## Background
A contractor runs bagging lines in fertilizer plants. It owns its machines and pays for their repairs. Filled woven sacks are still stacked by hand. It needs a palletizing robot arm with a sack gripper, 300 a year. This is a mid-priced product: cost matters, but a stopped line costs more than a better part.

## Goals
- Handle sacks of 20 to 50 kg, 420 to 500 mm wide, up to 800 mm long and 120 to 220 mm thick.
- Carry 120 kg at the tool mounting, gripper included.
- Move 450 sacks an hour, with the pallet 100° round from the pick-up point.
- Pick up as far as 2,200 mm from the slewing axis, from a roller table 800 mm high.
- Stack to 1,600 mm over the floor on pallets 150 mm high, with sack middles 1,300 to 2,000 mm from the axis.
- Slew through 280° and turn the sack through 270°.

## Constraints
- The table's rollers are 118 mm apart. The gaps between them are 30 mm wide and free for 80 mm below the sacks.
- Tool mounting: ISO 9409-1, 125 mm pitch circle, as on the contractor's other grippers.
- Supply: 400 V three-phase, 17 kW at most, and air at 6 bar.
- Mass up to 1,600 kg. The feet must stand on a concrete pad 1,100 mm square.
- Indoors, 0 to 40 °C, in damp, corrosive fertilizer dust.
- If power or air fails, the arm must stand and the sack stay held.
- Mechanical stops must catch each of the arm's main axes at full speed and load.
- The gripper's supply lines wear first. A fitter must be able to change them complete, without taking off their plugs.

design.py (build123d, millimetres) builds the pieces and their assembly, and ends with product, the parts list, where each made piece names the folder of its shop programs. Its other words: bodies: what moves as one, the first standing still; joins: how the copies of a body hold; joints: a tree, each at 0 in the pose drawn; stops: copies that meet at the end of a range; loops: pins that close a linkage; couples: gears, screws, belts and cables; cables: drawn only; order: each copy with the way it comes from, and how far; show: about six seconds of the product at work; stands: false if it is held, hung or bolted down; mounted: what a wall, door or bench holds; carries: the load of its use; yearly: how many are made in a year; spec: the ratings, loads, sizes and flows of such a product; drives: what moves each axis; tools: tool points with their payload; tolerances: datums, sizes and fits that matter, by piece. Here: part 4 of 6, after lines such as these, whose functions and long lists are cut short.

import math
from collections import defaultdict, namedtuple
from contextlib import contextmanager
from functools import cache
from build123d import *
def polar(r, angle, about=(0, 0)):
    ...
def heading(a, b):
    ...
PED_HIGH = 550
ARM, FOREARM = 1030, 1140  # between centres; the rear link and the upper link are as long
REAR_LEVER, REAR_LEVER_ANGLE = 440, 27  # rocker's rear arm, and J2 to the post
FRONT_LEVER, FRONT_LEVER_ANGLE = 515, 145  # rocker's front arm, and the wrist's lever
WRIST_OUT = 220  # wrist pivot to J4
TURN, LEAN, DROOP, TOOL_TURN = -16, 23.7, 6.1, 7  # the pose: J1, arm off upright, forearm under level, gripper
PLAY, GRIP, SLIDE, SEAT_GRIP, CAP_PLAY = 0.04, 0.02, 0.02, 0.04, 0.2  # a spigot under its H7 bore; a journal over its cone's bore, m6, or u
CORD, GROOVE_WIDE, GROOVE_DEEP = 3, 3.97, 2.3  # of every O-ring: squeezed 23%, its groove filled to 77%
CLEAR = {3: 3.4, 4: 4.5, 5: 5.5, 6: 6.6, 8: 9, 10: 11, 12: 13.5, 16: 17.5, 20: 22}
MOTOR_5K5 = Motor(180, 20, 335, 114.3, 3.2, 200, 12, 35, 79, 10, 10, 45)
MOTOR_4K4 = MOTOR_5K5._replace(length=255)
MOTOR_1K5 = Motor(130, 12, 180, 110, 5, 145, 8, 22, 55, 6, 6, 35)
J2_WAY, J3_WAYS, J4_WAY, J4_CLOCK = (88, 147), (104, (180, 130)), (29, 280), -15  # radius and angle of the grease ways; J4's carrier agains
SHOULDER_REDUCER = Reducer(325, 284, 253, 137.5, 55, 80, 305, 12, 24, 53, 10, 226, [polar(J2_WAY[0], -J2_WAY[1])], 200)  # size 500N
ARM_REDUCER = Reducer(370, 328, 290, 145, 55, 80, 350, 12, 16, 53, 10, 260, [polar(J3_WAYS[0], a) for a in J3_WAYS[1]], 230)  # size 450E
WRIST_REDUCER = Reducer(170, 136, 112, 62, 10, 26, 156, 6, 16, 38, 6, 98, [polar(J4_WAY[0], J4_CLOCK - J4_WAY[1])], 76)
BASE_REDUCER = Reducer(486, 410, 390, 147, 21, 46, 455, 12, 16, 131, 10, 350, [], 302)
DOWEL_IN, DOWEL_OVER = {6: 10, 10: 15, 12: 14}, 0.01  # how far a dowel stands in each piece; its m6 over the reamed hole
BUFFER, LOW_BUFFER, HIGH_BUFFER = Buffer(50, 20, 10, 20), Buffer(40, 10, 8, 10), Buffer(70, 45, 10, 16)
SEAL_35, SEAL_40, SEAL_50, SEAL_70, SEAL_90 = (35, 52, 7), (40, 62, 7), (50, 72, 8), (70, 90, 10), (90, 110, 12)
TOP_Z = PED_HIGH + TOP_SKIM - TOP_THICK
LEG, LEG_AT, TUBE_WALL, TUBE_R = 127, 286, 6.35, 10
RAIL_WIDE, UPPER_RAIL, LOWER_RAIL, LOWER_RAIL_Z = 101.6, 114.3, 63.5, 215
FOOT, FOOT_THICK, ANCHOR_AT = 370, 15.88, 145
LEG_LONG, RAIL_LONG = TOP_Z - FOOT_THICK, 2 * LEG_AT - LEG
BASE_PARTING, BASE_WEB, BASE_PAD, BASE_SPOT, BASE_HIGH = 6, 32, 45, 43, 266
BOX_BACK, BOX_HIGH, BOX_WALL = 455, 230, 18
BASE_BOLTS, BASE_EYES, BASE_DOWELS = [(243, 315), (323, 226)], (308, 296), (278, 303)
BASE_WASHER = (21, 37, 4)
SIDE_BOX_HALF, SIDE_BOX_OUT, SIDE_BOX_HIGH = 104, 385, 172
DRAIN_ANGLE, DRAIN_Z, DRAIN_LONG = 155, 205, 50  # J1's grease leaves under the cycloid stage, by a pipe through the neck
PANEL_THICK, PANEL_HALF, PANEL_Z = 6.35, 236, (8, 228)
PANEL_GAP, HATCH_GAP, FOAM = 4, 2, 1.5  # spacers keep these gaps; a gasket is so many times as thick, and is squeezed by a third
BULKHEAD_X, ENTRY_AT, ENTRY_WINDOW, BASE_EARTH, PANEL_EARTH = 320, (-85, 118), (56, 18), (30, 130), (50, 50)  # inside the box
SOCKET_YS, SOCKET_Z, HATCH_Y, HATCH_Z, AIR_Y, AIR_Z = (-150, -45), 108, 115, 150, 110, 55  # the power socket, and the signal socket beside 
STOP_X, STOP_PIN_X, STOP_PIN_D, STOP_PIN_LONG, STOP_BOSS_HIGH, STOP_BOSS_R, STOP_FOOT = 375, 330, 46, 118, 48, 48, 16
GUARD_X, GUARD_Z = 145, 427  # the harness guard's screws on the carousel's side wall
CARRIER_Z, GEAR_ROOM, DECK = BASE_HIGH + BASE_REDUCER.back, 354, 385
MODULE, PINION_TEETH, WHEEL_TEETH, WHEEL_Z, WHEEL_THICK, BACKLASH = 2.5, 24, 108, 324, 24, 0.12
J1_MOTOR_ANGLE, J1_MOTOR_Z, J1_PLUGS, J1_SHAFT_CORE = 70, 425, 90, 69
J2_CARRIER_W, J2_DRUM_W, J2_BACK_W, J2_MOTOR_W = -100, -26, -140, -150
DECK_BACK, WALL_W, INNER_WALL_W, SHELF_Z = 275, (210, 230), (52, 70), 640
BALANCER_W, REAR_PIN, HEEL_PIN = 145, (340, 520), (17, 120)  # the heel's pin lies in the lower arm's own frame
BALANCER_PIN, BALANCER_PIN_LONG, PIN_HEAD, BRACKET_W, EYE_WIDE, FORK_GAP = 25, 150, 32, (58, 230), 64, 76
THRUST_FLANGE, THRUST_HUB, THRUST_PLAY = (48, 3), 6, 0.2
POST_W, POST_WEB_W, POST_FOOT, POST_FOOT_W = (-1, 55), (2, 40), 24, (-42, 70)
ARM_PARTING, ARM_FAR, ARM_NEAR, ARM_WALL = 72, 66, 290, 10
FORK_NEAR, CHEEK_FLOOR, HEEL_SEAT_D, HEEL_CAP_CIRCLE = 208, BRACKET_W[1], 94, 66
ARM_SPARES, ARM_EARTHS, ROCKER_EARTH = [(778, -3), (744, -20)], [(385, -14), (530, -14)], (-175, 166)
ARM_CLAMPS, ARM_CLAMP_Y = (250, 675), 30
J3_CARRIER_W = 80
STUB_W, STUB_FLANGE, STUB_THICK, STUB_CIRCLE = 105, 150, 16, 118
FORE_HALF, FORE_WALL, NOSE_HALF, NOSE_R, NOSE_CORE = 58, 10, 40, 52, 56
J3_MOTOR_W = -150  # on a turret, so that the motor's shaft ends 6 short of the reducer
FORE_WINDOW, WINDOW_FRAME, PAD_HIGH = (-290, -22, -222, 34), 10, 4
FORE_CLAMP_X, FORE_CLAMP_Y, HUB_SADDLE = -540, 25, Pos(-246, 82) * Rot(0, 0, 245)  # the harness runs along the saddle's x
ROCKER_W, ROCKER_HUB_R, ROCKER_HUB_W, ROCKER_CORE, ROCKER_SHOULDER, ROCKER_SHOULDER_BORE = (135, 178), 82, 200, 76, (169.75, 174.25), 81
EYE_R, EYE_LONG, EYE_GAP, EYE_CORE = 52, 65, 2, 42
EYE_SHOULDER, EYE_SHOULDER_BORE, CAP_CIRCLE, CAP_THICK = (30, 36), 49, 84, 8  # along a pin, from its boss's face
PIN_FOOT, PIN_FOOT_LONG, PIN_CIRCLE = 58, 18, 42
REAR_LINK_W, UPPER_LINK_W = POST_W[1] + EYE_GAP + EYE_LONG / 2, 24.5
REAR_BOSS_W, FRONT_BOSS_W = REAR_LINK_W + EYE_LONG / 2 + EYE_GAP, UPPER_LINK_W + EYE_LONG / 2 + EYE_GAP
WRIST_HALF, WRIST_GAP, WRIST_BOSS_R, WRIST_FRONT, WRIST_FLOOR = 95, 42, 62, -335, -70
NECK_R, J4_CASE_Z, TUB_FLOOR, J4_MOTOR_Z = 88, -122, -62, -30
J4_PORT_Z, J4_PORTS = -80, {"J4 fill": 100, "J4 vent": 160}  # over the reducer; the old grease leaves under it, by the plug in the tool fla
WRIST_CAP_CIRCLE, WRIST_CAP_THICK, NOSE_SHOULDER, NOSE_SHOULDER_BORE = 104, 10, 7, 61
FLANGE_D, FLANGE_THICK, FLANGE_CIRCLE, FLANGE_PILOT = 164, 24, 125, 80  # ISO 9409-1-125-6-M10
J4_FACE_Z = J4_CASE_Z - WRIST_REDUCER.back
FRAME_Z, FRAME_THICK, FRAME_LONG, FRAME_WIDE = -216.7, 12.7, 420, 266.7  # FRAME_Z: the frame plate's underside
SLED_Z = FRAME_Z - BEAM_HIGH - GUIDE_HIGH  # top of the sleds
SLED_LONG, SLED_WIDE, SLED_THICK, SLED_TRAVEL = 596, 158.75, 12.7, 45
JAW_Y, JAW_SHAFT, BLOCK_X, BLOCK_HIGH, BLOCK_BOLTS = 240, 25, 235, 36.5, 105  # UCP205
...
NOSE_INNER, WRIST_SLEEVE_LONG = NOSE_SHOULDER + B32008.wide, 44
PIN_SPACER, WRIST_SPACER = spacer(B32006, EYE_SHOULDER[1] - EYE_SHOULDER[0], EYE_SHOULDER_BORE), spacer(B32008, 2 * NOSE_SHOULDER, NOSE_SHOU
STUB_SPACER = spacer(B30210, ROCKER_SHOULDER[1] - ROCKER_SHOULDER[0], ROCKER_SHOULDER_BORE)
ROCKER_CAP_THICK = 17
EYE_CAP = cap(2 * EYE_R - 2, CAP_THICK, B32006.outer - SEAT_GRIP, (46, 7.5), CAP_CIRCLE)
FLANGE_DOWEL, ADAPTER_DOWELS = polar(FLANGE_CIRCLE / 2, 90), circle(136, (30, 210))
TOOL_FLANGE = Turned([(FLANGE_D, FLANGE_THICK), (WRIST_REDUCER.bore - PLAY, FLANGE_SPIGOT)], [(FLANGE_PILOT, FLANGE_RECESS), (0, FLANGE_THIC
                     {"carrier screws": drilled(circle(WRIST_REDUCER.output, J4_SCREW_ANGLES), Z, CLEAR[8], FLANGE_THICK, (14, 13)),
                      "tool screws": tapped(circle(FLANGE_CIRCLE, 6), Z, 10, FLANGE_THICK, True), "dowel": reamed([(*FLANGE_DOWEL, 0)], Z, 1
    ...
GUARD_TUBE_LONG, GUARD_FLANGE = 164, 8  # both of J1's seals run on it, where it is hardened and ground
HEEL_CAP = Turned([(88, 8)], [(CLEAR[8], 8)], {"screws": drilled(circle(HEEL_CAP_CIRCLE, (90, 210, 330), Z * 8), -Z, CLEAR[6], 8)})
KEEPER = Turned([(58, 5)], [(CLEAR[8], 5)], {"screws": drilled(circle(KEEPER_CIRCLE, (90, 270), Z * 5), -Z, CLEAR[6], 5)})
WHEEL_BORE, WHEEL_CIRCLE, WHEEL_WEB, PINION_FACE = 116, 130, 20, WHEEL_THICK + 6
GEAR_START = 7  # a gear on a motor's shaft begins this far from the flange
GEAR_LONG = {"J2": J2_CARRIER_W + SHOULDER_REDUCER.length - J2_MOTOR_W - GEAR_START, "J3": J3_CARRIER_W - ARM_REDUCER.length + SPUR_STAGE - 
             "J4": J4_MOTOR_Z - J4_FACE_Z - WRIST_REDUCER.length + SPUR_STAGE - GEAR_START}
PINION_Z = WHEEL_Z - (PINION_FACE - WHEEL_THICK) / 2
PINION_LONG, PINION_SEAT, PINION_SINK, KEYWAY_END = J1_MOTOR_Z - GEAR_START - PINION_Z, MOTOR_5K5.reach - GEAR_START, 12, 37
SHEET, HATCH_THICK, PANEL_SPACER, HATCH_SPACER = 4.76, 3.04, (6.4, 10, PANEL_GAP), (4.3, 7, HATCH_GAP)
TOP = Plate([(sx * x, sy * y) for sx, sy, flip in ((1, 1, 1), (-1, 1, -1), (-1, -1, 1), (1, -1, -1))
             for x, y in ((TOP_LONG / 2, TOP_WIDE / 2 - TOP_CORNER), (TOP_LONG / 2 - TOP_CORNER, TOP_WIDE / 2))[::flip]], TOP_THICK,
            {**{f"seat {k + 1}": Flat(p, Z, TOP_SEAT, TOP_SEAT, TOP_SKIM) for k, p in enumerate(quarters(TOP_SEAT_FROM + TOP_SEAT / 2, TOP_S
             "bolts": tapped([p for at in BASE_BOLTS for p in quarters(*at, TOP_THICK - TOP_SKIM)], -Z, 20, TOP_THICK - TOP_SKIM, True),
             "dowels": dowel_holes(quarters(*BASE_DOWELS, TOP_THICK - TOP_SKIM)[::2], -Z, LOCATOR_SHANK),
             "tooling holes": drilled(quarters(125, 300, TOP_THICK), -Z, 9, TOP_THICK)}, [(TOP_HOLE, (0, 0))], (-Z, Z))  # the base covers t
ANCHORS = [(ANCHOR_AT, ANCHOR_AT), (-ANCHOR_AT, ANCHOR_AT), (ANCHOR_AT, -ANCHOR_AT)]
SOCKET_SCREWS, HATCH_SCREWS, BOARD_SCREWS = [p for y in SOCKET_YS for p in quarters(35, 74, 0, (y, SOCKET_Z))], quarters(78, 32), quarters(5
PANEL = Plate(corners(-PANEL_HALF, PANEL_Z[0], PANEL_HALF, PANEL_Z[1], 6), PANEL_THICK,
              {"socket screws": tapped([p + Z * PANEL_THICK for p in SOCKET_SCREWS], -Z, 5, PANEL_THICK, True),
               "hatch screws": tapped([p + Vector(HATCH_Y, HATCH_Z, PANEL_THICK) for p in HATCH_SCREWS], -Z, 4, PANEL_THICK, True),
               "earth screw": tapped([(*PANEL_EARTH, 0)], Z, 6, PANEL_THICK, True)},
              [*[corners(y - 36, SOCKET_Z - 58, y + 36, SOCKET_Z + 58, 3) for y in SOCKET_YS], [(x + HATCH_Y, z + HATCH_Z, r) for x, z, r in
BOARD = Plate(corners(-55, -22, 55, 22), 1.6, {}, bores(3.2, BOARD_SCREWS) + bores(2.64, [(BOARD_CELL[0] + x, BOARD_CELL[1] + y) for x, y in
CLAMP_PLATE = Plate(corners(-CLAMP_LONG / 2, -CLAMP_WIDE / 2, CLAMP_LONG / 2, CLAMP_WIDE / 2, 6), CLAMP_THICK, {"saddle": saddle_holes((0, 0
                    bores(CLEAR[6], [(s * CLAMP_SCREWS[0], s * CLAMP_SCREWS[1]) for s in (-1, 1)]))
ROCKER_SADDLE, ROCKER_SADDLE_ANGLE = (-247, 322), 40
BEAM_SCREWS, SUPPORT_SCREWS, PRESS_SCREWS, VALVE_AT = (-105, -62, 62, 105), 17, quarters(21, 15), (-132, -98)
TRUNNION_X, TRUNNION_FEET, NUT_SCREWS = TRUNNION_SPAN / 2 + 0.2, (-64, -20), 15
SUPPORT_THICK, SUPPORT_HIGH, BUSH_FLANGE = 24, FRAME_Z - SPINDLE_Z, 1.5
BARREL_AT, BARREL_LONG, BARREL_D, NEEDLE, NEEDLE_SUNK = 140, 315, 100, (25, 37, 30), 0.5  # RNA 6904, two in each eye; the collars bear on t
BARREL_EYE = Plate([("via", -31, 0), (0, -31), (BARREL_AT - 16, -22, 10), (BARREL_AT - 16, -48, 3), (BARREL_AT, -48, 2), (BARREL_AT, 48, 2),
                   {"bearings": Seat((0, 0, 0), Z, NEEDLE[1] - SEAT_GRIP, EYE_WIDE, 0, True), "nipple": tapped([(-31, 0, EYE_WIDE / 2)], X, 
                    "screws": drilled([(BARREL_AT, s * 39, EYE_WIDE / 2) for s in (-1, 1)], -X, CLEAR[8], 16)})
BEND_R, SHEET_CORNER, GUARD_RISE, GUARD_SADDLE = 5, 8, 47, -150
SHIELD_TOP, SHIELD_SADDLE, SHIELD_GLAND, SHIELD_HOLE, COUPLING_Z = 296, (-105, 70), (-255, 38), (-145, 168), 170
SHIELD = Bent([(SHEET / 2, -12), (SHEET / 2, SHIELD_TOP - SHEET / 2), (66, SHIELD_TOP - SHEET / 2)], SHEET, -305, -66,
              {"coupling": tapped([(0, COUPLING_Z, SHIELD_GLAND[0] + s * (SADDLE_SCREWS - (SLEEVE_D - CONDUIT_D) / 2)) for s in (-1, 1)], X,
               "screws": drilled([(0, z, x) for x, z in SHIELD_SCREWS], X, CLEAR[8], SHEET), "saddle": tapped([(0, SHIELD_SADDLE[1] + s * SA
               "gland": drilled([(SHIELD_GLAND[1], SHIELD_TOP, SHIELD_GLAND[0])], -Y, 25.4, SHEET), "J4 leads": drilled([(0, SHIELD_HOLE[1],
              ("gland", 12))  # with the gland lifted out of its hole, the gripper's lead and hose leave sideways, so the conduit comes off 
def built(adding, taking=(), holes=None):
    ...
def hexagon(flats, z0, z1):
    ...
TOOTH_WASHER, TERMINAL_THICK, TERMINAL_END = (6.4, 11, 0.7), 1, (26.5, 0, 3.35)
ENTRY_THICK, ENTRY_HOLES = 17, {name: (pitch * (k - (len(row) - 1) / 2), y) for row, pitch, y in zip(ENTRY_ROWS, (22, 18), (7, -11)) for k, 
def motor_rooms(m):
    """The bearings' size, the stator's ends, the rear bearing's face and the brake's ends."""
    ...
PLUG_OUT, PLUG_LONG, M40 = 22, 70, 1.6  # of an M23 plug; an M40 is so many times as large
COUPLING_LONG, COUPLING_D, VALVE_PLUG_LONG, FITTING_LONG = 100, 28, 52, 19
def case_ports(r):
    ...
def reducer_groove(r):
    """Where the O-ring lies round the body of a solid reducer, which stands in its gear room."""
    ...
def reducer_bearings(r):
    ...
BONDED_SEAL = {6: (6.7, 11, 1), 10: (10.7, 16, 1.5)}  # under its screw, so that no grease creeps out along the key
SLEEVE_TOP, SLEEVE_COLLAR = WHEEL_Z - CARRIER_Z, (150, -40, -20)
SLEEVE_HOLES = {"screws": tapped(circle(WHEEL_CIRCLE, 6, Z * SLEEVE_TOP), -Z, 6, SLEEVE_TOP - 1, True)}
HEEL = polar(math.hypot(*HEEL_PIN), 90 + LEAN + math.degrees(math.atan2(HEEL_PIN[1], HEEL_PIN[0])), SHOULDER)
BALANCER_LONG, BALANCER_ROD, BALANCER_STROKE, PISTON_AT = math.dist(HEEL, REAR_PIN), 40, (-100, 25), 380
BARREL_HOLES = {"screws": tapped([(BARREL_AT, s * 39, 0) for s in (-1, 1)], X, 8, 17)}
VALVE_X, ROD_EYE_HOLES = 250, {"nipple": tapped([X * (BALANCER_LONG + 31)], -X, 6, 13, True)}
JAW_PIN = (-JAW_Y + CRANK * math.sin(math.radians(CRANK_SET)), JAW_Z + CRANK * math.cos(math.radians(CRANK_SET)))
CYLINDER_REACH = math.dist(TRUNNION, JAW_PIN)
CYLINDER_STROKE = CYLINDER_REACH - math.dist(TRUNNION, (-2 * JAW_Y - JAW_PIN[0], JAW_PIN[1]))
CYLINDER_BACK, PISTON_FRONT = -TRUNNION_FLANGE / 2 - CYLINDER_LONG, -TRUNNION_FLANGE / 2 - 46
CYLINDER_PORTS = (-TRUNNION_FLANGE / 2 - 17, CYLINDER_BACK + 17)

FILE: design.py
def make_cylinder_barrel():
    r, front, back, half = CYLINDER_D / 2, -TRUNNION_FLANGE / 2, CYLINDER_BACK, TRUNNION_SPAN / 2
    shell = spun([(0, back - 2), (16, back - 2), (16, back), (r, back, 2), (r, back + 32), (r - 3, back + 32), (r - 3, front - 32), (r, front - 32), (r, front), (0, front)], way=X)
    ports = [rod(14, (x, r - 4, 0), Y, 18) for x in CYLINDER_PORTS]
    return built([shell, slab(oblong(-r, -half, r, half, 8), front, -front, 0, 0, Plane.YZ), rod(TRUNNION_D - 0.06, -Z * (half + TRUNNION_D), Z, 2 * (half + TRUNNION_D)), *ports],
                 [rod(63, X * PISTON_FRONT, -X, CYLINDER_STROKE + 26), rod(20.1, X * PISTON_FRONT, X, 80), *[rod(9, p, X, 14) for p in circle(56, range(45, 405, 90), X * back, X)]])


def make_cylinder_rod():
    """With its lock nut and fork: drawn back, the fork's pin is 109 from the barrel's face."""
    root, half = CYLINDER_REACH - FORK_LONG, FORK_WIDE / 2
    fork = wall(outline([(root, -half), (CYLINDER_REACH + 19, -half, 14), (CYLINDER_REACH + 19, half, 14), (root, half)]), -half, half, 1, Plane.XY)
    return built([rod(62.9, X * PISTON_FRONT, -X, 26), rod(20, X * PISTON_FRONT, X, root - PISTON_FRONT), hexagon(24, root - 8, root).moved(ON_X), fork],
                 [block(CYLINDER_REACH - FORK_SLOT, -20, -CRANK_THICK / 2 - 0.2, CYLINDER_REACH + 20, 20, CRANK_THICK / 2 + 0.2), rod(FORK_PIN, (CYLINDER_REACH, 0, -20), Z, 40)])


def make_shoulder_screw():
    """ISO 7379, 16 x 32, M12."""
    return built([rod(24, (0, 0, 0), Z, 11), rod(FORK_PIN - PLAY, (0, 0, 0), -Z, FORK_WIDE), rod(12, -Z * FORK_WIDE, -Z, 18)], [hexagon(8, 5, 11)])


PRESS_END, PRESS_PISTON, PRESS_GUIDES = 10, 12, (-36, 36)
PRESS_BODY = PRESS_STROKE + PRESS_PISTON + 2 * PRESS_END
PRESS_TOP_HOLES = {"screws": tapped(PRESS_SCREWS, -Z, 6, 13)}
PRESS_FOOT = PRESS_Z - FRAME_Z
PRESS_FOOT_HOLES = {"screws": tapped([p + Z * PRESS_FOOT for p in PRESS_SCREWS], Z, 6, 12, True)}


def make_press_body():
    """A guided cylinder, 32 x 150, hanging from z = 0."""
    return built([slab(oblong(-48, -22, 48, 22, 4), 0, -PRESS_BODY, 0, 0)],
                 [rod(32, -Z * PRESS_END, -Z, PRESS_STROKE + PRESS_PISTON), rod(16.1, -Z * PRESS_END, -Z, PRESS_BODY), *[rod(16.1, X * x, -Z, PRESS_BODY) for x in PRESS_GUIDES]], PRESS_TOP_HOLES)


def make_press_slide():
    piston = -PRESS_END - PRESS_OUT
    rods = [rod(16, (x, 0, top), -Z, top - PRESS_FOOT) for x, top in ((0, piston), *[(x, -PRESS_OUT - 1) for x in PRESS_GUIDES])]
    return built([rod(31.9, Z * piston, -Z, PRESS_PISTON), *rods, slab(oblong(-48, -22, 48, 22, 4), PRESS_FOOT, PRESS_FOOT + 12, 0, 0)], (), PRESS_FOOT_HOLES)


VALVE_HIGH, SILENCERS, VALVE_PLUG, VALVE_INLET = 46, [(-14, 34), (6, 13)], (12, 28), (-11, 12)
VALVE_HOLES = {"exhausts": tapped([(27, y, z) for y, z in SILENCERS], -X, 10, 8), "inlet": tapped([(-27, *VALVE_INLET)], X, 10, 8)}


def make_valve_block():
    """Three bistable 5/2 valves on one plate, with pilot check valves and a pressure switch."""
    return built([slab(oblong(-27, -30, 27, 30, 2), 0, VALVE_HIGH, 2, 0)], [rod(CLEAR[5], (s * 20, s * 20, 0), Z, VALVE_HIGH) for s in (-1, 1)], VALVE_HOLES)


def make_valve_plug():
    """An M23 plug in the block's socket."""
    return built([block(-13, -13, 0, 13, 13, 3), spun([(0, 3), (10, 3), (10, 10), (13, 10), (13, 28), (11.5, 28), (11.5, 44), (8, VALVE_PLUG_LONG), (0, VALVE_PLUG_LONG)])])


def make_valve_inlet():
    """A push-in fitting for the 8 mm hose."""
    return built([rod(10, (0, 0, 0), -Z, 7), hexagon(14, 0, 7), rod(13, Z * 7, Z, FITTING_LONG - 7)], [rod(HOSE_D, Z * 3, Z, FITTING_LONG), rod(6, -Z * 7, Z, 10)])


def make_silencer():
    return built([rod(10, (0, 0, 0), -Z, 7), hexagon(17, 0, 7), spun([(0, 7), (8, 7), (7, 36, 2), (0, 36)])])


NUT_LONG, NUT_HIGH = 2 * (NUT_Y - SLED_TRAVEL - SUPPORT_Y - SUPPORT_THICK / 2), SPINDLE_Z - SLED_Z
NUT_HOLES = {"screws": tapped([(s * NUT_SCREWS, -NUT_HIGH, 0) for s in (-1, 1)], Y, 6, 14)}


def make_spindle_nut():
    return built([slab(oblong(-22, -NUT_HIGH, 22, 20, 2), -NUT_LONG / 2, NUT_LONG / 2, 0, 0)], [rod(SPINDLE_D + 0.1, -Z * 30, Z, 60)], NUT_HOLES)


COLLAR_LONG, DIMPLE = 14, 2
COLLARS = (SUPPORT_Y - SUPPORT_THICK / 2 - BUSH_FLANGE - COLLAR_LONG - 0.1, NUT_Y + SLED_TRAVEL + NUT_LONG / 2)  # the spindle's thrust collar, and the sled's outer stop
COLLAR_HOLES, HANDWHEEL_HOLES = ({"set screw": tapped([(0, r, COLLAR_LONG / 2)], -Y, 6, r - 9, True)} for r in (16, 19))


def make_spindle():
    """Tr 20 x 4, left-hand toward the handwheel, plain between the supports, right-hand beyond; along z. Each set screw stands in a dimple."""
    dimples = [s * (at + COLLAR_LONG / 2) for s in (-1, 1) for at in COLLARS] + [WHEEL_Y + COLLAR_LONG / 2]
    return built([rod(SPINDLE_D - PLAY, Z * (WHEEL_Y - 12), Z, 12 - WHEEL_Y + NUT_Y + SLED_TRAVEL + 45)], [rod(6.2, (0, SPINDLE_D / 2, z), -Y, DIMPLE) for z in dimples])


def make_spindle_bush():
    bore, outer, long = SPINDLE_BUSH
    return built([ring(bore, outer, 0, long), ring(bore, 30, -BUSH_FLANGE, 0)])


def make_collar():
    """DIN 705 A 20."""
    return built([ring(SPINDLE_D, 32, 0, COLLAR_LONG)], (), COLLAR_HOLES)


def make_handwheel():
    return built([spun([(0, -20), (9, -20), (9, -16), (20, -14), (30, -14), (32, -22, 3), (41, -22, 6), (41, -4, 6), (20, 0), (17, 14), (SPINDLE_D / 2, 14), (SPINDLE_D / 2, -12), (0, -12)])], (), HANDWHEEL_HOLES)


# ---------------------------------------------------------------- where each copy stands, and the order of assembly
PLACES, BODIES, JOINS, STEPS, LEADS, MOTORS, EARTHS = defaultdict(list), defaultdict(list), [], [[]], {}, {}, {}
FLIP, WORLD, IN_SADDLE = Rot(180, 0, 0), Location(), Plane(origin=(0, 0, 0), x_dir=Z, z_dir=X).location


def lift(z):
    return Pos(0, 0, z)


def point(frame, *at):
    return [round(c, 3) for c in (frame * Pos(*at)).position]


def way(frame, direction=Z):
    return [round(c, 6) for c in (frame * Pos(direction)).position - frame.position]


def plane(at, angle=0, w=0):
    """The place of a piece that swings in the arm's plane: its z is w."""
    return ARM_FRAME * Pos(side(*at, w)) * Rot(90, 0, 0) * Rot(0, 0, angle)


def new(piece, body, *places):
    """Names new copies of a piece, on a body."""
    names = [f"{piece}-{len(PLACES[piece]) + k + 1}" for k in range(len(places))]
    PLACES[piece] += places
    BODIES[body] += names
    return names


def put(copies, frame=None, direction=Z, travel=0, **joins):
    """One step: the copies come along a direction of a frame. press=copy, weld=copy and so on join them."""
    STEPS[-1].append({"put": copies, **({"from": way(frame, direction), "travel": travel} if frame else {})})
    JOINS.extend([copy, to, kind] for kind, to in joins.items() for copy in copies)
    return copies[0]


def put_along(copies, frame, *moves):
    STEPS[-1].append({"put": copies, "path": [way(frame, move) for move in moves]})


@contextmanager
def group(name, frame, direction, travel):
    """What is built aside, and then put as one."""
    STEPS.append([])
    yield
    steps = STEPS.pop()
    STEPS[0].append({"group": name, "steps": steps})
    put([f"@{name}"], frame, direction, travel)


def fasten(body, frame, seats, out, d, long, kind="Screw"):
    """Screws whose heads bear at these points of a frame, and look along out."""
    put(new(f"{kind} M{d}x{long}", body, *[frame * facing(p, out) for p in seats]), frame, out, long + 2)


def fasten_in(body, frame, holes, long, kind="Screw", behind=False):
    """Screws in a row of clearance holes, from the side that they are drilled from, or from behind."""
    d = next(size for size, clear in CLEAR.items() if clear == holes.d)
    depth = holes.deep if behind else holes.sink[1] if holes.sink else 0
    fasten(body, frame, [p + holes.into * depth for p in holes.points], holes.into if behind else -holes.into, d, long, kind)


def fasten_to(body, frame, holes, grip, long, kind="Screw"):
    """Screws into a row of tapped holes, through what is grip thick."""
    fasten(body, frame, [p - holes.into * grip for p in holes.points], -holes.into, holes.d, long, kind)


def grease_plug(body, frame, holes):
    put(new("Grease plug", body, *[frame * facing(p, -holes.into) for p in holes.points]), frame, -holes.into, 10)


def o_ring(body, frame, groove):
    face = frame * facing(groove.at, groove.up)
    put(new(f"O-ring {groove.bore}", body, face * lift(-GROOVE_DEEP / 2)), face, Z, 5)


def dowels(body, frame, holes, casting, long=None, stands=None):
    """Pressed into a row of reamed holes, out of which they stand."""
    long, stands = long or 2 * DOWEL_IN[holes.d], DOWEL_IN[holes.d] if stands is None else stands
    put(new(f"Dowel {holes.d}x{long}", body, *[frame * facing(p - holes.into * stands, holes.into) for p in holes.points]), frame, -holes.into, long - stands + 2, press=casting)


def diamond_dowel(body, frame, holes, casting, centre):
    """Pressed into the last hole of a row, with its lands across the line to the pilot or round dowel at centre."""
    at = holes.points[-1]
    place = frame * Plane(origin=at, x_dir=holes.into.cross(at - Vector(centre)).cross(holes.into), z_dir=-holes.into).location
    put(new(f"Diamond dowel {holes.d}", body, place), place, Z, DOWEL_IN[holes.d] + 2, press=casting)


def dowel_pair(body, frame, holes, casting):
    """One round and one diamond, so that the pitches of the two pieces may differ."""
    dowels(body, frame, holes._replace(points=holes.points[:1]), casting)
    diamond_dowel(body, frame, holes, casting, holes.points[0])


def buffer(name, body, seat):
    put(new(name, body, seat), seat, Z, BUFFER.long + 2)


def nipple(body, frame, holes):
    put(new("Grease nipple", body, frame * facing(holes.points[0], -holes.into)), frame, -holes.into, 8)


def end_washer(name, body, face, travel):
    """Washer and screw, which close a journal. face: the back of its last ring."""
    put(new(name, body, face * lift(WASHER_THICK) * FLIP), face, Z, travel)
    fasten(body, face, [Z * WASHER_THICK], Z, 10, 25)


def earth(name, place, long, body="base"):
    """An earth wire's ring on a screw of its own; the washer's teeth cut through the paint."""
    put(new("Tooth washer", body, place), place, Z, 5)
    EARTHS[name] = place * lift(TOOTH_WASHER[2])
    put(new("Ring terminal", body, EARTHS[name]), place, Z, 5)
    fasten(body, EARTHS[name], [Z * TERMINAL_THICK], Z, 6, long, "Bright screw")


def set_screw(body, frame, holes, deep, long):
    """Its tip bears on the shaft, so deep under the tapped hole's mouth."""
    tip = holes.points[0] + holes.into * deep
    put(new(f"Set screw M6x{long}", body, frame * facing(tip - holes.into * long, -holes.into)), frame, -holes.into, max(12, deep + 2))


def bearing_pair(size, name, shape, outer_body, inner_body, middle, shoulder, housing, travel):
    """Two taper roller bearings back to back, with their spacer; the first lies under the middle. Gives their cones."""
    cones = []
    for half in (middle * FLIP, middle):
        if cones:
            put(new(name, inner_body, middle * lift(-length(shape.outside) / 2)), middle, Z, travel + shoulder)
        outer, inner = (new(f"{ring} ring {size}", body, half * lift(shoulder / 2)) for ring, body in (("Outer", outer_body), ("Inner", inner_body)))
        put(outer + inner, half, Z, travel)
        JOINS.append([outer[0], housing, "press"])
        cones += inner
    return cones


def seal(size, body, place, seat, travel, side=-Z):
    return put(new(f"Seal {size[0]}", body, place), place, side, travel, press=seat)


def motor(axis, size, m, body, flange, lead, clock=0):
    """Starts a group with a servomotor; lead is the way that its two cables leave, from its shaft's way."""
    (_, _, wide), _, rear, _ = motor_rooms(m)
    plugs = [flange * Pos(m.side / 2 - 1, s * 0.17 * m.side, at - m.length) * ON_X * Rot(0, 0, lead) for s, at in ((-1, 0.5 * m.side), (1, 0.2 * m.side))]
    large = m is not MOTOR_1K5
    LEADS[axis] = [plug * Pos(Vector(0, PLUG_LONG, PLUG_OUT) * grown) for plug, grown in zip(plugs, (M40 if large else 1, 1))]
    rotor = flange * Rot(0, 0, clock)
    parts = new(f"Motor stator {size}", body, flange) + new(f"Motor rotor {size}", f"{axis} rotor", rotor)
    MOTORS[axis] = parts
    put([*parts, *[name for part in ("housing", "brake", "encoder") for name in new(f"Motor {part} {size}", body, flange)],
         *new(f"Motor bearing {size}", body, flange * lift(-4 - wide), flange * lift(rear)), *new(f"Motor plug {size}", body, *plugs[large:]), *(new(f"Motor power plug {size}", body, plugs[0]) if large else [])])
    return rotor


def reducer(name, r, case_body, carrier_body, case, carrier):
    parts = new(f"{name} reducer case", case_body, case) + new(f"{name} reducer carrier", carrier_body, carrier)
    parts += new(f"{name} reducer bearing", case_body, *[case * lift(z) for z in reducer_bearings(r)])
    return parts if r is BASE_REDUCER else parts + new(f"{name} reducer seal", case_body, case * lift(reducer_groove(r)))


def case_screws(body, r, case, long, kind="Screw"):
    fasten(body, case, case_ring(r, -Z * r.front, Z), Z, r.screw, long, kind)


def geared_motor(axis, size, m, body, flange, lead, draw, long):
    """A motor with its reducer's input gear, pushed into the reducer and screwed down."""
    with group(f"{axis} motor", flange, -Z, 210):
        rotor = motor(axis, size, m, body, flange, lead)
        put(new(f"{axis} input gear", f"{axis} rotor", rotor * lift(GEAR_START)), rotor, Z, m.reach)
        put(new(f"Bonded seal {m.draw}", f"{axis} rotor", rotor * lift(m.reach + m.draw)), rotor, Z, GEAR_LONG[axis])
        fasten(f"{axis} rotor", rotor, [Z * (m.reach + m.draw + BONDED_SEAL[m.draw][2])], Z, m.draw, draw)
    fasten(body, flange, motor_ring(m, -Z * m.flange, Z), -Z, m.screw, long)


def saddle(body, place, d=SLEEVE_D, star="Cable star", long=8):
    """Gives the middle of what it holds, which runs along x."""
    middle = place * lift(d / 2)
    grip = {"clamp": put(new(star, body, middle * IN_SADDLE), place, Z, 10)} if d != CONDUIT_D else {}
    put(new(f"Saddle {d}", body, place), place, Z, d + 2, **grip)
    fasten(body, place, [(0, s * (d / 2 + SADDLE_SCREWS - SLEEVE_D / 2), SADDLE_THICK) for s in (-1, 1)], Z, SADDLE_SCREW, long)
    return middle


def gland(name, body, place, wall_thick):
    put(new(name, body, place), place, Z, 14)
    put(new(f"{name} nut", body, place * lift(-wall_thick - 5)), place, -Z, 12)


BASE_FRAME = lift(PED_HIGH)
ARM_FRAME = BASE_FRAME * Rot(0, 0, TURN)
LOWER, FORE, ROCK = plane(SHOULDER, 90 + LEAN), plane(ELBOW, DROOP), plane(ELBOW)
WRIST_FRAME, WRIST_PIVOT = ARM_FRAME * Pos(side(*WRIST, 0)), plane(WRIST)
J4_AXIS = WRIST_FRAME * Pos(-WRIST_OUT, 0, 0)
TOOL = Pos(J4_AXIS.position) * Rot(0, 0, TOOL_TURN)
BALANCER = plane(HEEL, heading(HEEL, REAR_PIN), BALANCER_W)
QUARTERS = [Rot(0, 0, 90 * k) for k in range(4)]
PAINTED = "Painted screw"

# -- the pedestal, welded, on its anchors
feet = new("Foot", "base", *[q * Pos(LEG_AT, LEG_AT) for q in QUARTERS])
put(feet)
legs = new("Leg", "base", *[q * Pos(LEG_AT, LEG_AT, FOOT_THICK) * Rot(0, 0, -90) for q in QUARTERS])
put(legs, WORLD, Z, 20)
JOINS += [[leg, foot, "weld"] for leg, foot in zip(legs, feet)]
for k, q in enumerate(QUARTERS):
    for piece, z in (("Lower rail", LOWER_RAIL_Z), ("Upper rail", TOP_Z - UPPER_RAIL / 2)):
        rail = put(new(piece, "base", q * Pos(-RAIL_LONG / 2, LEG_AT, z) * ON_X), q, Y, 150, weld=legs[k])
        JOINS.append([rail, legs[(k + 1) % 4], "weld"])
    gussets = new("Gusset", "base", *[q * Pos(LEG_AT, LEG_AT, FOOT_THICK) * out * Pos(LEG / 2, FOOT_THICK / 2) * Rot(90, 0, 0) for out in QUARTERS[:2]])
    put(gussets, q, Vector(1, 1, 1).normalized(), 30, weld=legs[k])
    JOINS += [[gusset, feet[k], "weld"] for gusset in gussets]
CROSS_BAR_FACE = Pos(-RISER_D / 2, 0, RISER_Z) * ON_X
cross_bar = put(new("Cross bar", "base", CROSS_BAR_FACE * lift(-CLAMP_THICK)), WORLD, Z, 150)
JOINS += [[cross_bar, rail, "weld"] for rail in ("Upper rail-1", "Upper rail-3")]
top = put(new("Pedestal top", "base", lift(TOP_Z)), WORLD, Z, 20)
JOINS += [[top, leg, "weld"] for leg in legs]
anchor_places = [q * Pos(LEG_AT + x, LEG_AT + y) for q in QUARTERS for x, y in ANCHORS]
anchors = new("Anchor", "base", *anchor_places)
put(anchors, WORLD, Z, 20)
put(new("Anchor nut", "base", *[at * lift(FOOT_THICK) for at in anchor_places]), WORLD, Z, 80)

for name, p in zip(("Round pin", "Diamond pin"), TOP.holes["dowels"].points):
    put(new(name, "base", lift(TOP_Z) * Pos(p) * Rot(0, 0, heading((0, 0), BASE_DOWELS))), WORLD, Z, 20, press=top)

# -- the base and J1
J1_CASE, J1_CARRIER = BASE_FRAME * lift(CARRIER_Z), ARM_FRAME * lift(CARRIER_Z)
J1_INPUT = J1_CARRIER * Rot(0, 0, J1_MOTOR_ANGLE)
with group("base", WORLD, Z, 40):
    base = put(new("Base", "base", BASE_FRAME))
    diamond_dowel("base", BASE_FRAME, BASE["reducer dowel"], base, BASE["reducer spigot"].at)
    put(new("Eye bolt", "base", *[BASE_FRAME * Pos(p) * Rot(0, 0, 90 * (p.X < 0)) for p in BASE["eyes"].points]), WORLD, Z, 30)
    j1_parts = reducer("Base", BASE_REDUCER, "base", "carousel", J1_CASE, J1_CARRIER) + new("Base input sleeve", "J1 sleeve", J1_INPUT)
    put(j1_parts, WORLD, Z, 110)
    case_screws("base", BASE_REDUCER, J1_CASE, 50, PAINTED)
    DRAIN = J1_CASE * facing(case_ports(BASE_REDUCER)["drain"].points[0], DRAIN_WAY)
    put(new("Drain pipe", "base", DRAIN), DRAIN, Z, DRAIN_LONG + 10)
    put(new("Grease plug", "base", DRAIN * lift(DRAIN_LONG)), DRAIN, Z, 10)
    seal(SEAL_90, "J1 sleeve", J1_INPUT * lift(SLEEVE_TOP + 2), j1_parts[-1], 15, Z)  # the lips of J1's two seals face each other, with the grease between them
    put(new("Centre gear", "J1 sleeve", J1_INPUT * lift(SLEEVE_TOP)), WORLD, Z, 20)
    fasten_to("J1 sleeve", J1_INPUT, SLEEVE_HOLES["screws"], WHEEL_WEB, 30)
    with group("carousel", WORLD, Z, 60):
        carousel = put(new("Carousel", "carousel", ARM_FRAME))
        seal(SEAL_90, "carousel", ARM_FRAME * lift(GEAR_ROOM + SEAL_90[2]) * FLIP, carousel, 15, Z)
        o_ring("carousel", ARM_FRAME, CAROUSEL["J1 groove"])
        for axis in ("J1", "J2"):
            diamond_dowel("carousel", ARM_FRAME, CAROUSEL[f"{axis} dowel"], carousel, CAROUSEL[f"{axis} spigot"].at)
        dowel_pair("carousel", ARM_FRAME, CAROUSEL["bracket dowels"], carousel)
        for seat in J2_BUFFERS:
            buffer("Buffer", "carousel", ARM_FRAME * seat)
    fasten_to("carousel", ARM_FRAME, CAROUSEL["J1 screws"], BASE_REDUCER.length, 170)
for p in BASE["bolts"].points:
    for name, z in (("Base washer", BASE_SPOT), ("Bolt M20x70", BASE_SPOT + BASE_WASHER[2])):
        put_along(new(name, "base", BASE_FRAME * Pos(p.X, p.Y, z)), WORLD, Z * 140, Y * math.copysign(200, p.Y))
put_along(new("Guard tube", "carousel", ARM_FRAME * lift(DECK - GUARD_TUBE_LONG)), ARM_FRAME, Z * (GUARD_TUBE_LONG + 3), -Y * 130, Z * 300)
fasten_to("carousel", ARM_FRAME, CAROUSEL["guard screws"], GUARD_FLANGE, 16)
for name in ("J1 grease", "J2 grease"):
    grease_plug("carousel", ARM_FRAME, CAROUSEL[name])

# -- J2: the reducer goes into the lower arm first, since the drum covers its screws
J2_CASE = LOWER * lift(J2_CARRIER_W) * FLIP
o_ring("carousel", ARM_FRAME, CAROUSEL["J2 groove"])
with group("lower arm", LOWER, Z, 360):
    lower_arm = put(new("Lower arm", "lower arm", LOWER))
    for axis in ("J2", "J3"):
        diamond_dowel("lower arm", LOWER, LOWER_ARM[f"{axis} dowel"], lower_arm, LOWER_ARM[f"{axis} spigot"].at)
    j2_parts = reducer("Shoulder", SHOULDER_REDUCER, "lower arm", "carousel", J2_CASE, ARM_FRAME * J2_OUTPUT)
    put(j2_parts, LOWER, -Z, 150)
    case_screws("lower arm", SHOULDER_REDUCER, J2_CASE, 50)
    for name in ("J2 grease", "J3 grease"):
        grease_plug("lower arm", LOWER, LOWER_ARM[name])
    buffer("Buffer", "lower arm", LOWER * FOLD_BUFFER)
    buffer("High buffer", "lower arm", LOWER * LIFT_BUFFER)
    fasten_to("lower arm", LOWER, LOWER_ARM["spare screws"], 0, 12)
    o_ring("lower arm", LOWER, LOWER_ARM["J3 groove"])
fasten_in("carousel", ARM_FRAME, CAROUSEL["J2 screws"], 50, PAINTED)
J2_FLANGE = plane(SHOULDER, 0, J2_MOTOR_W)
seal(SEAL_50, "carousel", J2_FLANGE * lift(MOTOR_5K5.pilot + 2), carousel, 16)
geared_motor("J2", "5.5 kW", MOTOR_5K5, "carousel", J2_FLANGE, 0, 30, 40)


# -- the balancer, between the arm's heel and the bracket
def thrust_collars(body, middle):
    """In through the mouth of a fork, which is toward -x, and each into its cheek."""
    for half in (middle, middle * FLIP):
        put_along(new("Thrust collar", body, half * lift(EYE_WIDE / 2 + THRUST_PLAY)), half, -Z * 20, -X * 130)


thrust_collars("lower arm", LOWER * Pos(*HEEL_PIN, BALANCER_W))
with group("balancer", BALANCER, X, 700):
    put(new("Balancer barrel", "balancer", BALANCER) + new("Balancer rod", "piston", BALANCER) + new("Balancer bellows", "balancer", BALANCER) + new("Bellows clip", "balancer", BALANCER)
        + new("Balancer valve", "balancer", BALANCER * facing((VALVE_X, 2 - BARREL_D / 2, 0), -Y)))
    put(new("Barrel eye", "balancer", BALANCER * lift(-EYE_WIDE / 2)), BALANCER, -X, 10)
    fasten_to("balancer", BALANCER, BARREL_HOLES["screws"], 16, 30)
    for body, x, eye in (("balancer", 0, "Barrel eye-1"), ("piston", BALANCER_LONG, "Balancer rod-1")):
        for half in (BALANCER * Pos(x, 0), BALANCER * Pos(x, 0) * FLIP):
            put(new("Needle bearing", body, half * lift(EYE_WIDE / 2 - NEEDLE_SUNK - NEEDLE[2])), half, Z, NEEDLE[2] + 2, press=eye)
    nipple("balancer", BALANCER * lift(-EYE_WIDE / 2), BARREL_EYE.holes["nipple"])
    nipple("piston", BALANCER, ROD_EYE_HOLES["nipple"])
put(new("Balancer pin", "lower arm", LOWER * Pos(*HEEL_PIN, CHEEK_FLOOR - BALANCER_PIN_LONG)), LOWER, Z, 240)
HEEL_SEAT = LOWER * Pos(*HEEL_PIN, CHEEK_FLOOR)
put(new("Heel cap", "lower arm", HEEL_SEAT), LOWER, Z, 60)
fasten("lower arm", HEEL_SEAT, [Z * length(HEEL_CAP.outside)], Z, 8, 20)
fasten_in("lower arm", HEEL_SEAT, HEEL_CAP.holes["screws"], 20)
with group("balancer bracket", ARM_FRAME, X, 110):
    put(new("Balancer bracket", "carousel", ARM_FRAME))
    thrust_collars("carousel", plane(REAR_PIN, 0, BALANCER_W))
fasten_in("carousel", ARM_FRAME, BRACKET["screws"], 45, PAINTED)
REAR_SEAT = plane(REAR_PIN, 0, BRACKET_W[1])
put(new("Balancer pin", "carousel", REAR_SEAT * lift(-BALANCER_PIN_LONG)), REAR_SEAT, Z, 180)
put(new("Keeper", "carousel", REAR_SEAT), REAR_SEAT, Z, 10)
fasten("carousel", REAR_SEAT, [Z * length(KEEPER.outside)], Z, 8, 20, PAINTED)
fasten_in("carousel", REAR_SEAT, KEEPER.holes["screws"], 16, PAINTED)

# -- J3
J3_CASE, HEAD_FRAME = FORE * lift(J3_CARRIER_W), LOWER * Pos(ARM, 0)
with group("forearm", FORE, -Z, 40):
    forearm = put(new("Forearm", "forearm", FORE))
    diamond_dowel("forearm", FORE, FOREARM_CUTS["J3 dowel"], forearm, FOREARM_CUTS["J3 spigot"].at)
    buffer("Low buffer", "forearm", FORE * LINK_PAD)
    j3_parts = reducer("Arm", ARM_REDUCER, "forearm", "lower arm", J3_CASE, LOWER * J3_OUTPUT)
    put(j3_parts, FORE, Z, 70)
    case_screws("forearm", ARM_REDUCER, J3_CASE, 50, PAINTED)
    grease_plug("forearm", FORE, FOREARM_CUTS["J3 grease"])
    nose_cones = bearing_pair(32008, "Wrist spacer", WRIST_SPACER, "forearm", "wrist", WRIST_PIVOT, 2 * NOSE_SHOULDER, forearm, 36)
    for half in (WRIST_PIVOT, WRIST_PIVOT * FLIP):
        seal(SEAL_50, "forearm", half * lift(NOSE_HALF - 1) * FLIP, forearm, 12)
    fasten_to("forearm", FORE, FOREARM_CUTS["pad screws"], 0, 12)
fasten_in("lower arm", LOWER, LOWER_ARM["J3 screws"], 50, PAINTED)
J3_FLANGE = FORE * lift(J3_MOTOR_W) * Rot(0, 0, 180)
seal(SEAL_50, "forearm", J3_FLANGE * lift(MOTOR_4K4.pilot + 2), forearm, 16)
geared_motor("J3", "4.4 kW", MOTOR_4K4, "forearm", J3_FLANGE, 90, 30, 45)

# -- the rocker, on its stub
STUB_SEAT = HEAD_FRAME * lift(STUB_W)
stub = put(new("Stub", "lower arm", STUB_SEAT), LOWER, Z, 30)
fasten_in("lower arm", STUB_SEAT, STUB.holes["screws"], 35)
with group("rocker", ROCK, Z, 250):
    rocker = put(new("Rocker", "rocker", ROCK))
    cones = bearing_pair(30210, "Stub spacer", STUB_SPACER, "rocker", "lower arm", ROCK * lift(sum(ROCKER_SHOULDER) / 2), ROCKER_SHOULDER[1] - ROCKER_SHOULDER[0], rocker, 40)
    JOINS.append([cones[0], stub, "press"])
    seal(SEAL_70, "rocker", ROCK * lift(ROCKER_W[0]), rocker, 14)
end_washer("Stub washer", "lower arm", ROCK * lift(STUB_INNER[1]), 10)
put(new("Rocker cap", "rocker", ROCK * lift(ROCKER_HUB_W - 4)), ROCK, Z, 20)
fasten_to("rocker", ROCK, ROCKER["cap screws"], ROCKER_CAP_THICK, 30, PAINTED)

# -- the wrist with J4, pinned to the forearm's nose
J4_CASE, J4_FLANGE = J4_AXIS * lift(J4_FACE_Z) * FLIP, J4_AXIS * lift(J4_MOTOR_Z) * FLIP
FLANGE_FACE = TOOL * lift(J4_FACE_Z - FLANGE_THICK)
with group("wrist", WRIST_FRAME, -X, 140):
    wrist = put(new("Wrist", "wrist", WRIST_FRAME))
    diamond_dowel("wrist", WRIST_FRAME, WRIST_CUTS["J4 dowel"], wrist, WRIST_CUTS["J4 spigot"].at)
    j4_parts = reducer("Wrist", WRIST_REDUCER, "wrist", "gripper", J4_CASE, TOOL * lift(J4_FACE_Z) * Rot(0, 0, J4_CLOCK) * FLIP)
    put(j4_parts, WORLD, -Z, 40)
    case_screws("wrist", WRIST_REDUCER, J4_CASE, 30, PAINTED)
    with group("tool flange", WORLD, -Z, 20):
        tool_flange = put(new("Tool flange", "gripper", FLANGE_FACE))
        o_ring("gripper", FLANGE_FACE, TOOL_FLANGE.holes["groove"])
        diamond_dowel("gripper", FLANGE_FACE, TOOL_FLANGE.holes["carrier dowel"], tool_flange, (0, 0, 0))
    fasten_in("gripper", FLANGE_FACE, TOOL_FLANGE.holes["carrier screws"], 25)
    put(new("Flange dowel", "gripper", FLANGE_FACE * Pos(*FLANGE_DOWEL, -42)), WORLD, -Z, 20, press=tool_flange)
    grease_plug("gripper", FLANGE_FACE, TOOL_FLANGE.holes["drain"])
    for port in J4_PORTS:
        grease_plug("wrist", WRIST_FRAME, WRIST_CUTS[port])
    seal(SEAL_35, "wrist", J4_FLANGE * lift(MOTOR_1K5.pilot + 2), wrist, 16)
    geared_motor("J4", "1.5 kW", MOTOR_1K5, "wrist", J4_FLANGE, 140, 16, 30)
wrist_shaft = put(new("Wrist shaft", "wrist", WRIST_PIVOT * lift(WRIST_HALF + WRIST_CAP_THICK) * FLIP), WRIST_PIVOT, Z, 180)
JOINS += [[cone, wrist_shaft, "press"] for cone in nose_cones]
fasten_to("wrist", WRIST_FRAME, WRIST_CUTS["near cap screws"], WRIST_CAP_THICK, 25, PAINTED)
FAR_END = WRIST_PIVOT * FLIP * lift(NOSE_INNER)
put(new("Wrist sleeve", "wrist", FAR_END), FAR_END, Z, 72)
end_washer("Wrist washer", "wrist", FAR_END * lift(WRIST_SLEEVE_LONG), 30)
put(new("Wrist cap", "wrist", WRIST_PIVOT * FLIP * lift(WRIST_HALF - 4)), FAR_END, Z, 10)
fasten_to("wrist", WRIST_FRAME, WRIST_CUTS["far cap screws"], WRIST_CAP_THICK, 25, PAINTED)


# -- the two links, each with its pins
def pivot(link, link_body, boss_body, face):
    """One end of a link. face: its boss's face, with z toward the link."""
    cones = bearing_pair(32006, "Pin spacer", PIN_SPACER, link_body, boss_body, face * lift(sum(EYE_SHOULDER) / 2), EYE_SHOULDER[1] - EYE_SHOULDER[0], link, 34)
    seal(SEAL_40, link_body, face * lift(EYE_GAP + 1), link, 12)
    put(new("Link pin", boss_body, face * lift(-PIN_FOOT_LONG)), face, -Z, 56, press=cones[0])
    end_washer("Pin washer", boss_body, face * lift(PIN_COLLAR + PIN_JOURNAL), 16)
    cover = face * lift(EYE_GAP + EYE_LONG - 4) * Rot(0, 0, 30 + heading((0, 0), way(face.inverse() * LINKS[link_body], X)))
    put(new("Eye cap", link_body, cover), face, Z, 10)
    fasten_in(link_body, cover, EYE_CAP.holes["screws"], 20, PAINTED)


LEVER_TOP, FRONT_TOP, REAR_TOP = polar(FRONT_LEVER, FRONT_LEVER_ANGLE, WRIST), polar(FRONT_LEVER, FRONT_LEVER_ANGLE, ELBOW), polar(REAR_LEVER, REAR_LEVER_ANGLE, ELBOW)
LINKS = {"upper link": plane(LEVER_TOP, DROOP, UPPER_LINK_W), "rear link": plane(POST_TOP, 90 + LEAN, REAR_LINK_W)}
with group("upper link", ROCK, -Z, 200):
    link = put(new("Upper link", "upper link", LINKS["upper link"]))
    pivot(link, "upper link", "wrist", plane(LEVER_TOP, 0, FRONT_BOSS_W) * FLIP)
    pivot(link, "upper link", "rocker", plane(FRONT_TOP, 0, FRONT_BOSS_W) * FLIP)
fasten_in("wrist", WRIST_FRAME, WRIST_CUTS["lever screws"], 50, PAINTED)
fasten_in("rocker", ROCK, ROCKER["front screws"], 50, PAINTED)
with group("rear link", ROCK, -Z, 200):
    link = put(new("Rear link", "rear link", LINKS["rear link"]))
    pivot(link, "rear link", "carousel", plane(POST_TOP, 0, POST_W[1]))
    pivot(link, "rear link", "rocker", plane(REAR_TOP, 0, REAR_BOSS_W) * FLIP)
fasten_in("rocker", ROCK, ROCKER["rear screws"], 50, PAINTED)
post = put(new("Post", "carousel", ARM_FRAME), ARM_FRAME, Y, 130)
dowels("carousel", ARM_FRAME, POST["dowels"], post, 40, 1)
fasten_in("carousel", ARM_FRAME, POST["top screws"], 50, PAINTED)
fasten_in("carousel", ARM_FRAME, POST["screws"], 40, PAINTED)

LEAD_SADDLE = saddle("carousel", ARM_FRAME * Pos(LEAD_CLAMP) * ON_X, star="Lead star")

# -- J1's motor: a gap of its pinion faces a tooth of the centre gear
J1_FLANGE = ARM_FRAME * Pos(*J1_MOTOR, J1_MOTOR_Z) * Rot(0, 0, J1_PLUGS) * FLIP
o_ring("carousel", ARM_FRAME, CAROUSEL["J1 motor groove"])
with group("J1 motor", WORLD, Z, 500):
    j1_rotor = motor("J1", "5.5 kW", MOTOR_5K5, "carousel", J1_FLANGE, 0, J1_PLUGS - J1_MOTOR_ANGLE + 180 / PINION_TEETH)
    PINION_PLACE = j1_rotor * lift(J1_MOTOR_Z - PINION_Z) * FLIP
    put(new("Pinion", "J1 rotor", PINION_PLACE), WORLD, -Z, 80)
    fasten("J1 rotor", PINION_PLACE, [Z * PINION_SINK], -Z, MOTOR_5K5.draw, 30)
fasten_to("carousel", ARM_FRAME, CAROUSEL["J1 motor screws"], MOTOR_5K5.flange, 40)

# -- what carries the harness
CLAMPS = {}
for name, frame, seats in (("lower arm", LOWER, [Pos(x, ARM_CLAMP_Y, ARM_NEAR) for x in ARM_CLAMPS]), ("forearm", FORE, [Pos(FORE_CLAMP_X, FORE_CLAMP_Y, -FORE_HALF - PAD_HIGH) * Rot(0, 180, 0)])):
    for place in (frame * seat for seat in seats):
        put(new("Clamp plate", name, place), place, Z, 10)
        fasten(name, place, [(*at, CLAMP_THICK) for _, at in CLAMP_PLATE.windows], Z, 6, 16)
        CLAMPS.setdefault(name, []).append(saddle(name, place * lift(CLAMP_THICK)))
CLAMPS["hub"] = saddle("forearm", FORE * HUB_SADDLE * lift(-FORE_HALF - PAD_HIGH) * FLIP)  # the elbow's loop ends here; J3's leads leave behind it, and lie still against their motor
put(new("Rocker plate", "rocker", ROCK * lift(ROCKER_W[1])), ROCK, Z, 10)
fasten_to("rocker", ROCK, ROCKER["clamp screws"], CLAMP_THICK, 16)
CLAMPS["rocker"] = saddle("rocker", ROCK * Pos(*ROCKER_SADDLE, ROCKER_W[1] + CLAMP_THICK) * Rot(0, 0, ROCKER_SADDLE_ANGLE))
for name, at, turn in zip(("lower arm", "arm to rocker"), ARM_EARTHS, (180, 0)):
    earth(name, LOWER * Pos(*at, ARM_NEAR) * Rot(0, 0, turn), 12, "lower arm")
earth("rocker", ROCK * Pos(ROCKER["earth screw"].points[0]) * Rot(0, 0, -30), 10, "rocker")
GUARD_PLACE = plane((GUARD_X, GUARD_Z), 0, WALL_W[1]) * Rot(90, 0, 0)
with group("harness guard", GUARD_PLACE, Y, 20):
    put(new("Harness guard", "carousel", GUARD_PLACE))
    CLAMPS["carousel"] = saddle("carousel", GUARD_PLACE * Pos(GUARD_SADDLE, GUARD_RISE) * Rot(90, 0, 180))
fasten_to("carousel", ARM_FRAME, CAROUSEL["guard plate screws"], SHEET, 20)
fasten_to("carousel", ARM_FRAME, CAROUSEL["spare screws"], 0, 16)
SHIELD_PLACE = WRIST_FRAME * Pos(0, WRIST_HALF - 1) * ON_X
with group("shield", WRIST_FRAME, Y, 20):
    put(new("Shield", "wrist", SHIELD_PLACE))
    BLOCK_PLACE = WRIST_FRAME * Pos(SHIELD_SADDLE[0], WRIST_HALF - 1 + SHEET, SHIELD_SADDLE[1]) * Rot(-90, 0, 180)
    put(new("Saddle block", "wrist", BLOCK_PLACE), BLOCK_PLACE, Z, 10)
    CLAMPS["wrist"] = saddle("wrist", BLOCK_PLACE * lift(STAND_OFF), long=35)
    GLAND_PLACE = WRIST_FRAME * Pos(SHIELD_GLAND[0], WRIST_HALF - 1 + SHIELD_GLAND[1], SHIELD_TOP)
    gland("Conduit gland", "wrist", GLAND_PLACE, SHEET)
    COUPLING = WRIST_FRAME * Pos(SHIELD_GLAND[0], WRIST_HALF - 1 + SHEET + COUPLING_D / 2, COUPLING_Z)  # the gripper's cable and hose part here, so that the length in the conduit can be renewed
    put(new("Cable coupling", "wrist", COUPLING), WRIST_FRAME, Y, 10)
    saddle("wrist", COUPLING * Pos(0, -COUPLING_D / 2) * Rot(-90, 0, 90), CONDUIT_D)
    put(new("Shield grommet", "wrist", SHIELD_PLACE * facing(SHIELD.holes["J4 leads"].points[0], X)), WRIST_FRAME, Y, 12)
fasten_to("wrist", WRIST_FRAME, WRIST_CUTS["plate screws"], SHEET, 20)
UNION = GLAND_PLACE * Pos(0, 8, -70)
put(new("Hose union", "wrist", UNION), WRIST_FRAME, Y, 30)
saddle("base", CROSS_BAR_FACE * Rot(0, 0, 90), RISER_D, "Riser star")

# -- the connector box: cable entry and earth on its bulkhead, the panel, and the encoders' battery behind the hatch; J1's stop
BULKHEAD, BOX_FACE = (BASE_FRAME * Pos(x, 0) * ON_X for x in (BULKHEAD_X, BOX_BACK))
PANEL_PLACE = BOX_FACE * lift(PANEL_GAP)

ENTRY_PLACE, PANEL_FACE = BULKHEAD * Pos(*ENTRY_AT), PANEL_PLACE * lift(PANEL_THICK)
SOCKET_PLACE, SIGNAL_PLACE, HATCH_SEAT, AIR_PLACE = (PANEL_FACE * Pos(*at) for at in (*[(y, SOCKET_Z) for y in SOCKET_YS], (HATCH_Y, HATCH_Z), (AIR_Y, AIR_Z)))
HATCH_PLACE = HATCH_SEAT * lift(HATCH_GAP)


def gasket(name, spacer, face, gap, screws):
    """It is drawn as thick as it is cut, so it reaches into both faces by what the screws squeeze."""
    put(new(name, "base", face * lift((1 - FOAM) * gap / 2)), face, Z, 10)
    put(new(spacer, "base", *[face * Pos(*tuple(p)[:2]) for p in screws]), face, Z, 10)


put(new("Cable entry", "base", ENTRY_PLACE), WORLD, X, 150)
fasten_to("base", BASE_FRAME, BASE["entry screws"], ENTRY_THICK, 25, "Bright screw")
earth("base", BULKHEAD * Pos(*BASE_EARTH) * Rot(0, 0, -90), 10)
gasket("Gasket", "Panel spacer", BOX_FACE, PANEL_GAP, PANEL_SCREWS)
with group("panel", WORLD, X, 30):
    put(new("Panel", "base", PANEL_PLACE))
    gland("Air port", "base", AIR_PLACE, PANEL_THICK)
    put(new("Socket", "base", SOCKET_PLACE) + new("Hood", "base", SOCKET_PLACE) + new("Hood gland", "base", SOCKET_PLACE), WORLD, X, 10)
    put(new("Signal socket", "base", SIGNAL_PLACE) + new("Signal hood", "base", SIGNAL_PLACE) + new("Signal gland", "base", SIGNAL_PLACE), WORLD, X, 10)
    fasten_to("base", PANEL_PLACE, PANEL.holes["socket screws"], 5, 10)
    earth("panel", PANEL_PLACE * Pos(*PANEL_EARTH) * FLIP * Rot(0, 0, -90), 8)
fasten_to("base", BASE_FRAME, BASE["panel screws"], PANEL_GAP + PANEL_THICK, 20, "Button screw")
gasket("Hatch gasket", "Hatch spacer", HATCH_SEAT, HATCH_GAP, HATCH_SCREWS)
BOARD_PLACE = HATCH_PLACE * FLIP * lift(8)
with group("hatch", WORLD, X, 40):
    put(new("Hatch", "base", HATCH_PLACE))
    put(new("Standoff", "base", *[HATCH_PLACE * Pos(p) * FLIP for p in BOARD_SCREWS]), WORLD, -X, 6)
    put(new("Battery board", "base", BOARD_PLACE), WORLD, -X, 6)
    fasten("base", BOARD_PLACE, [p + Z * BOARD.thick for p in BOARD_SCREWS], Z, 3, 6)
fasten_to("base", PANEL_PLACE, PANEL.holes["hatch screws"], HATCH_GAP + HATCH_THICK, 10, "Button screw")
STOP_PLACE = BASE_FRAME * Pos(STOP_X, 0, BOX_HIGH)
with group("stop", WORLD, X, 130):
    stop = put(new("Stop", "base", STOP_PLACE))
    put(new("Stop pin", "base", STOP_PLACE * Pos(STOP_PIN_X - STOP_X, 0)), WORLD, -Z, STOP_PIN_LONG + 2)
    set_screw("base", STOP_PLACE, STOP["set screw"], STOP_BOSS_R - (STOP_PIN_D - PLAY) / 2, 20)
dowels("base", STOP_PLACE, STOP["dowels"], stop, stands=DOWEL_IN[12] - STOP_FOOT)
fasten_in("base", STOP_PLACE, STOP["screws"], 35, PAINTED)
put(new("Side cover", "base", BASE_FRAME * Pos(0, SIDE_BOX_OUT + HATCH_THICK) * Rot(90, 0, 0)), WORLD, Y, 10)
fasten_to("base", BASE_FRAME, BASE["cover screws"], HATCH_THICK, 12, PAINTED)

# -- the gripper, built on the bench
FRAME_PLACE, FRAME_TOP = TOOL * lift(FRAME_Z), TOOL * lift(FRAME_Z + FRAME_THICK)
SPINDLE = TOOL * Pos(SPINDLE_X, 0, SPINDLE_Z) * Rot(-90, 0, 0)
PRESS_PLACE, VALVE_PLACE = TOOL * lift(PRESS_Z) * ON_X, FRAME_TOP * Pos(*VALVE_AT)
SIDES, SUPPORTS = {"near": TOOL, "far": TOOL * Rot(0, 0, 180)}, {}
SLEDS = {name: frame * Pos(0, -JAW_Y, SLED_Z - SLED_THICK) for name, frame in SIDES.items()}
JAWS = {name: frame * Pos(0, -JAW_Y, JAW_Z) * ON_X * Rot(0, 0, -JAW_SWING) for name, frame in SIDES.items()}
CYLINDERS = {name: frame * Pos(0, *TRUNNION) * ON_X * Rot(0, 0, heading(TRUNNION, JAW_PIN)) for name, frame in SIDES.items()}
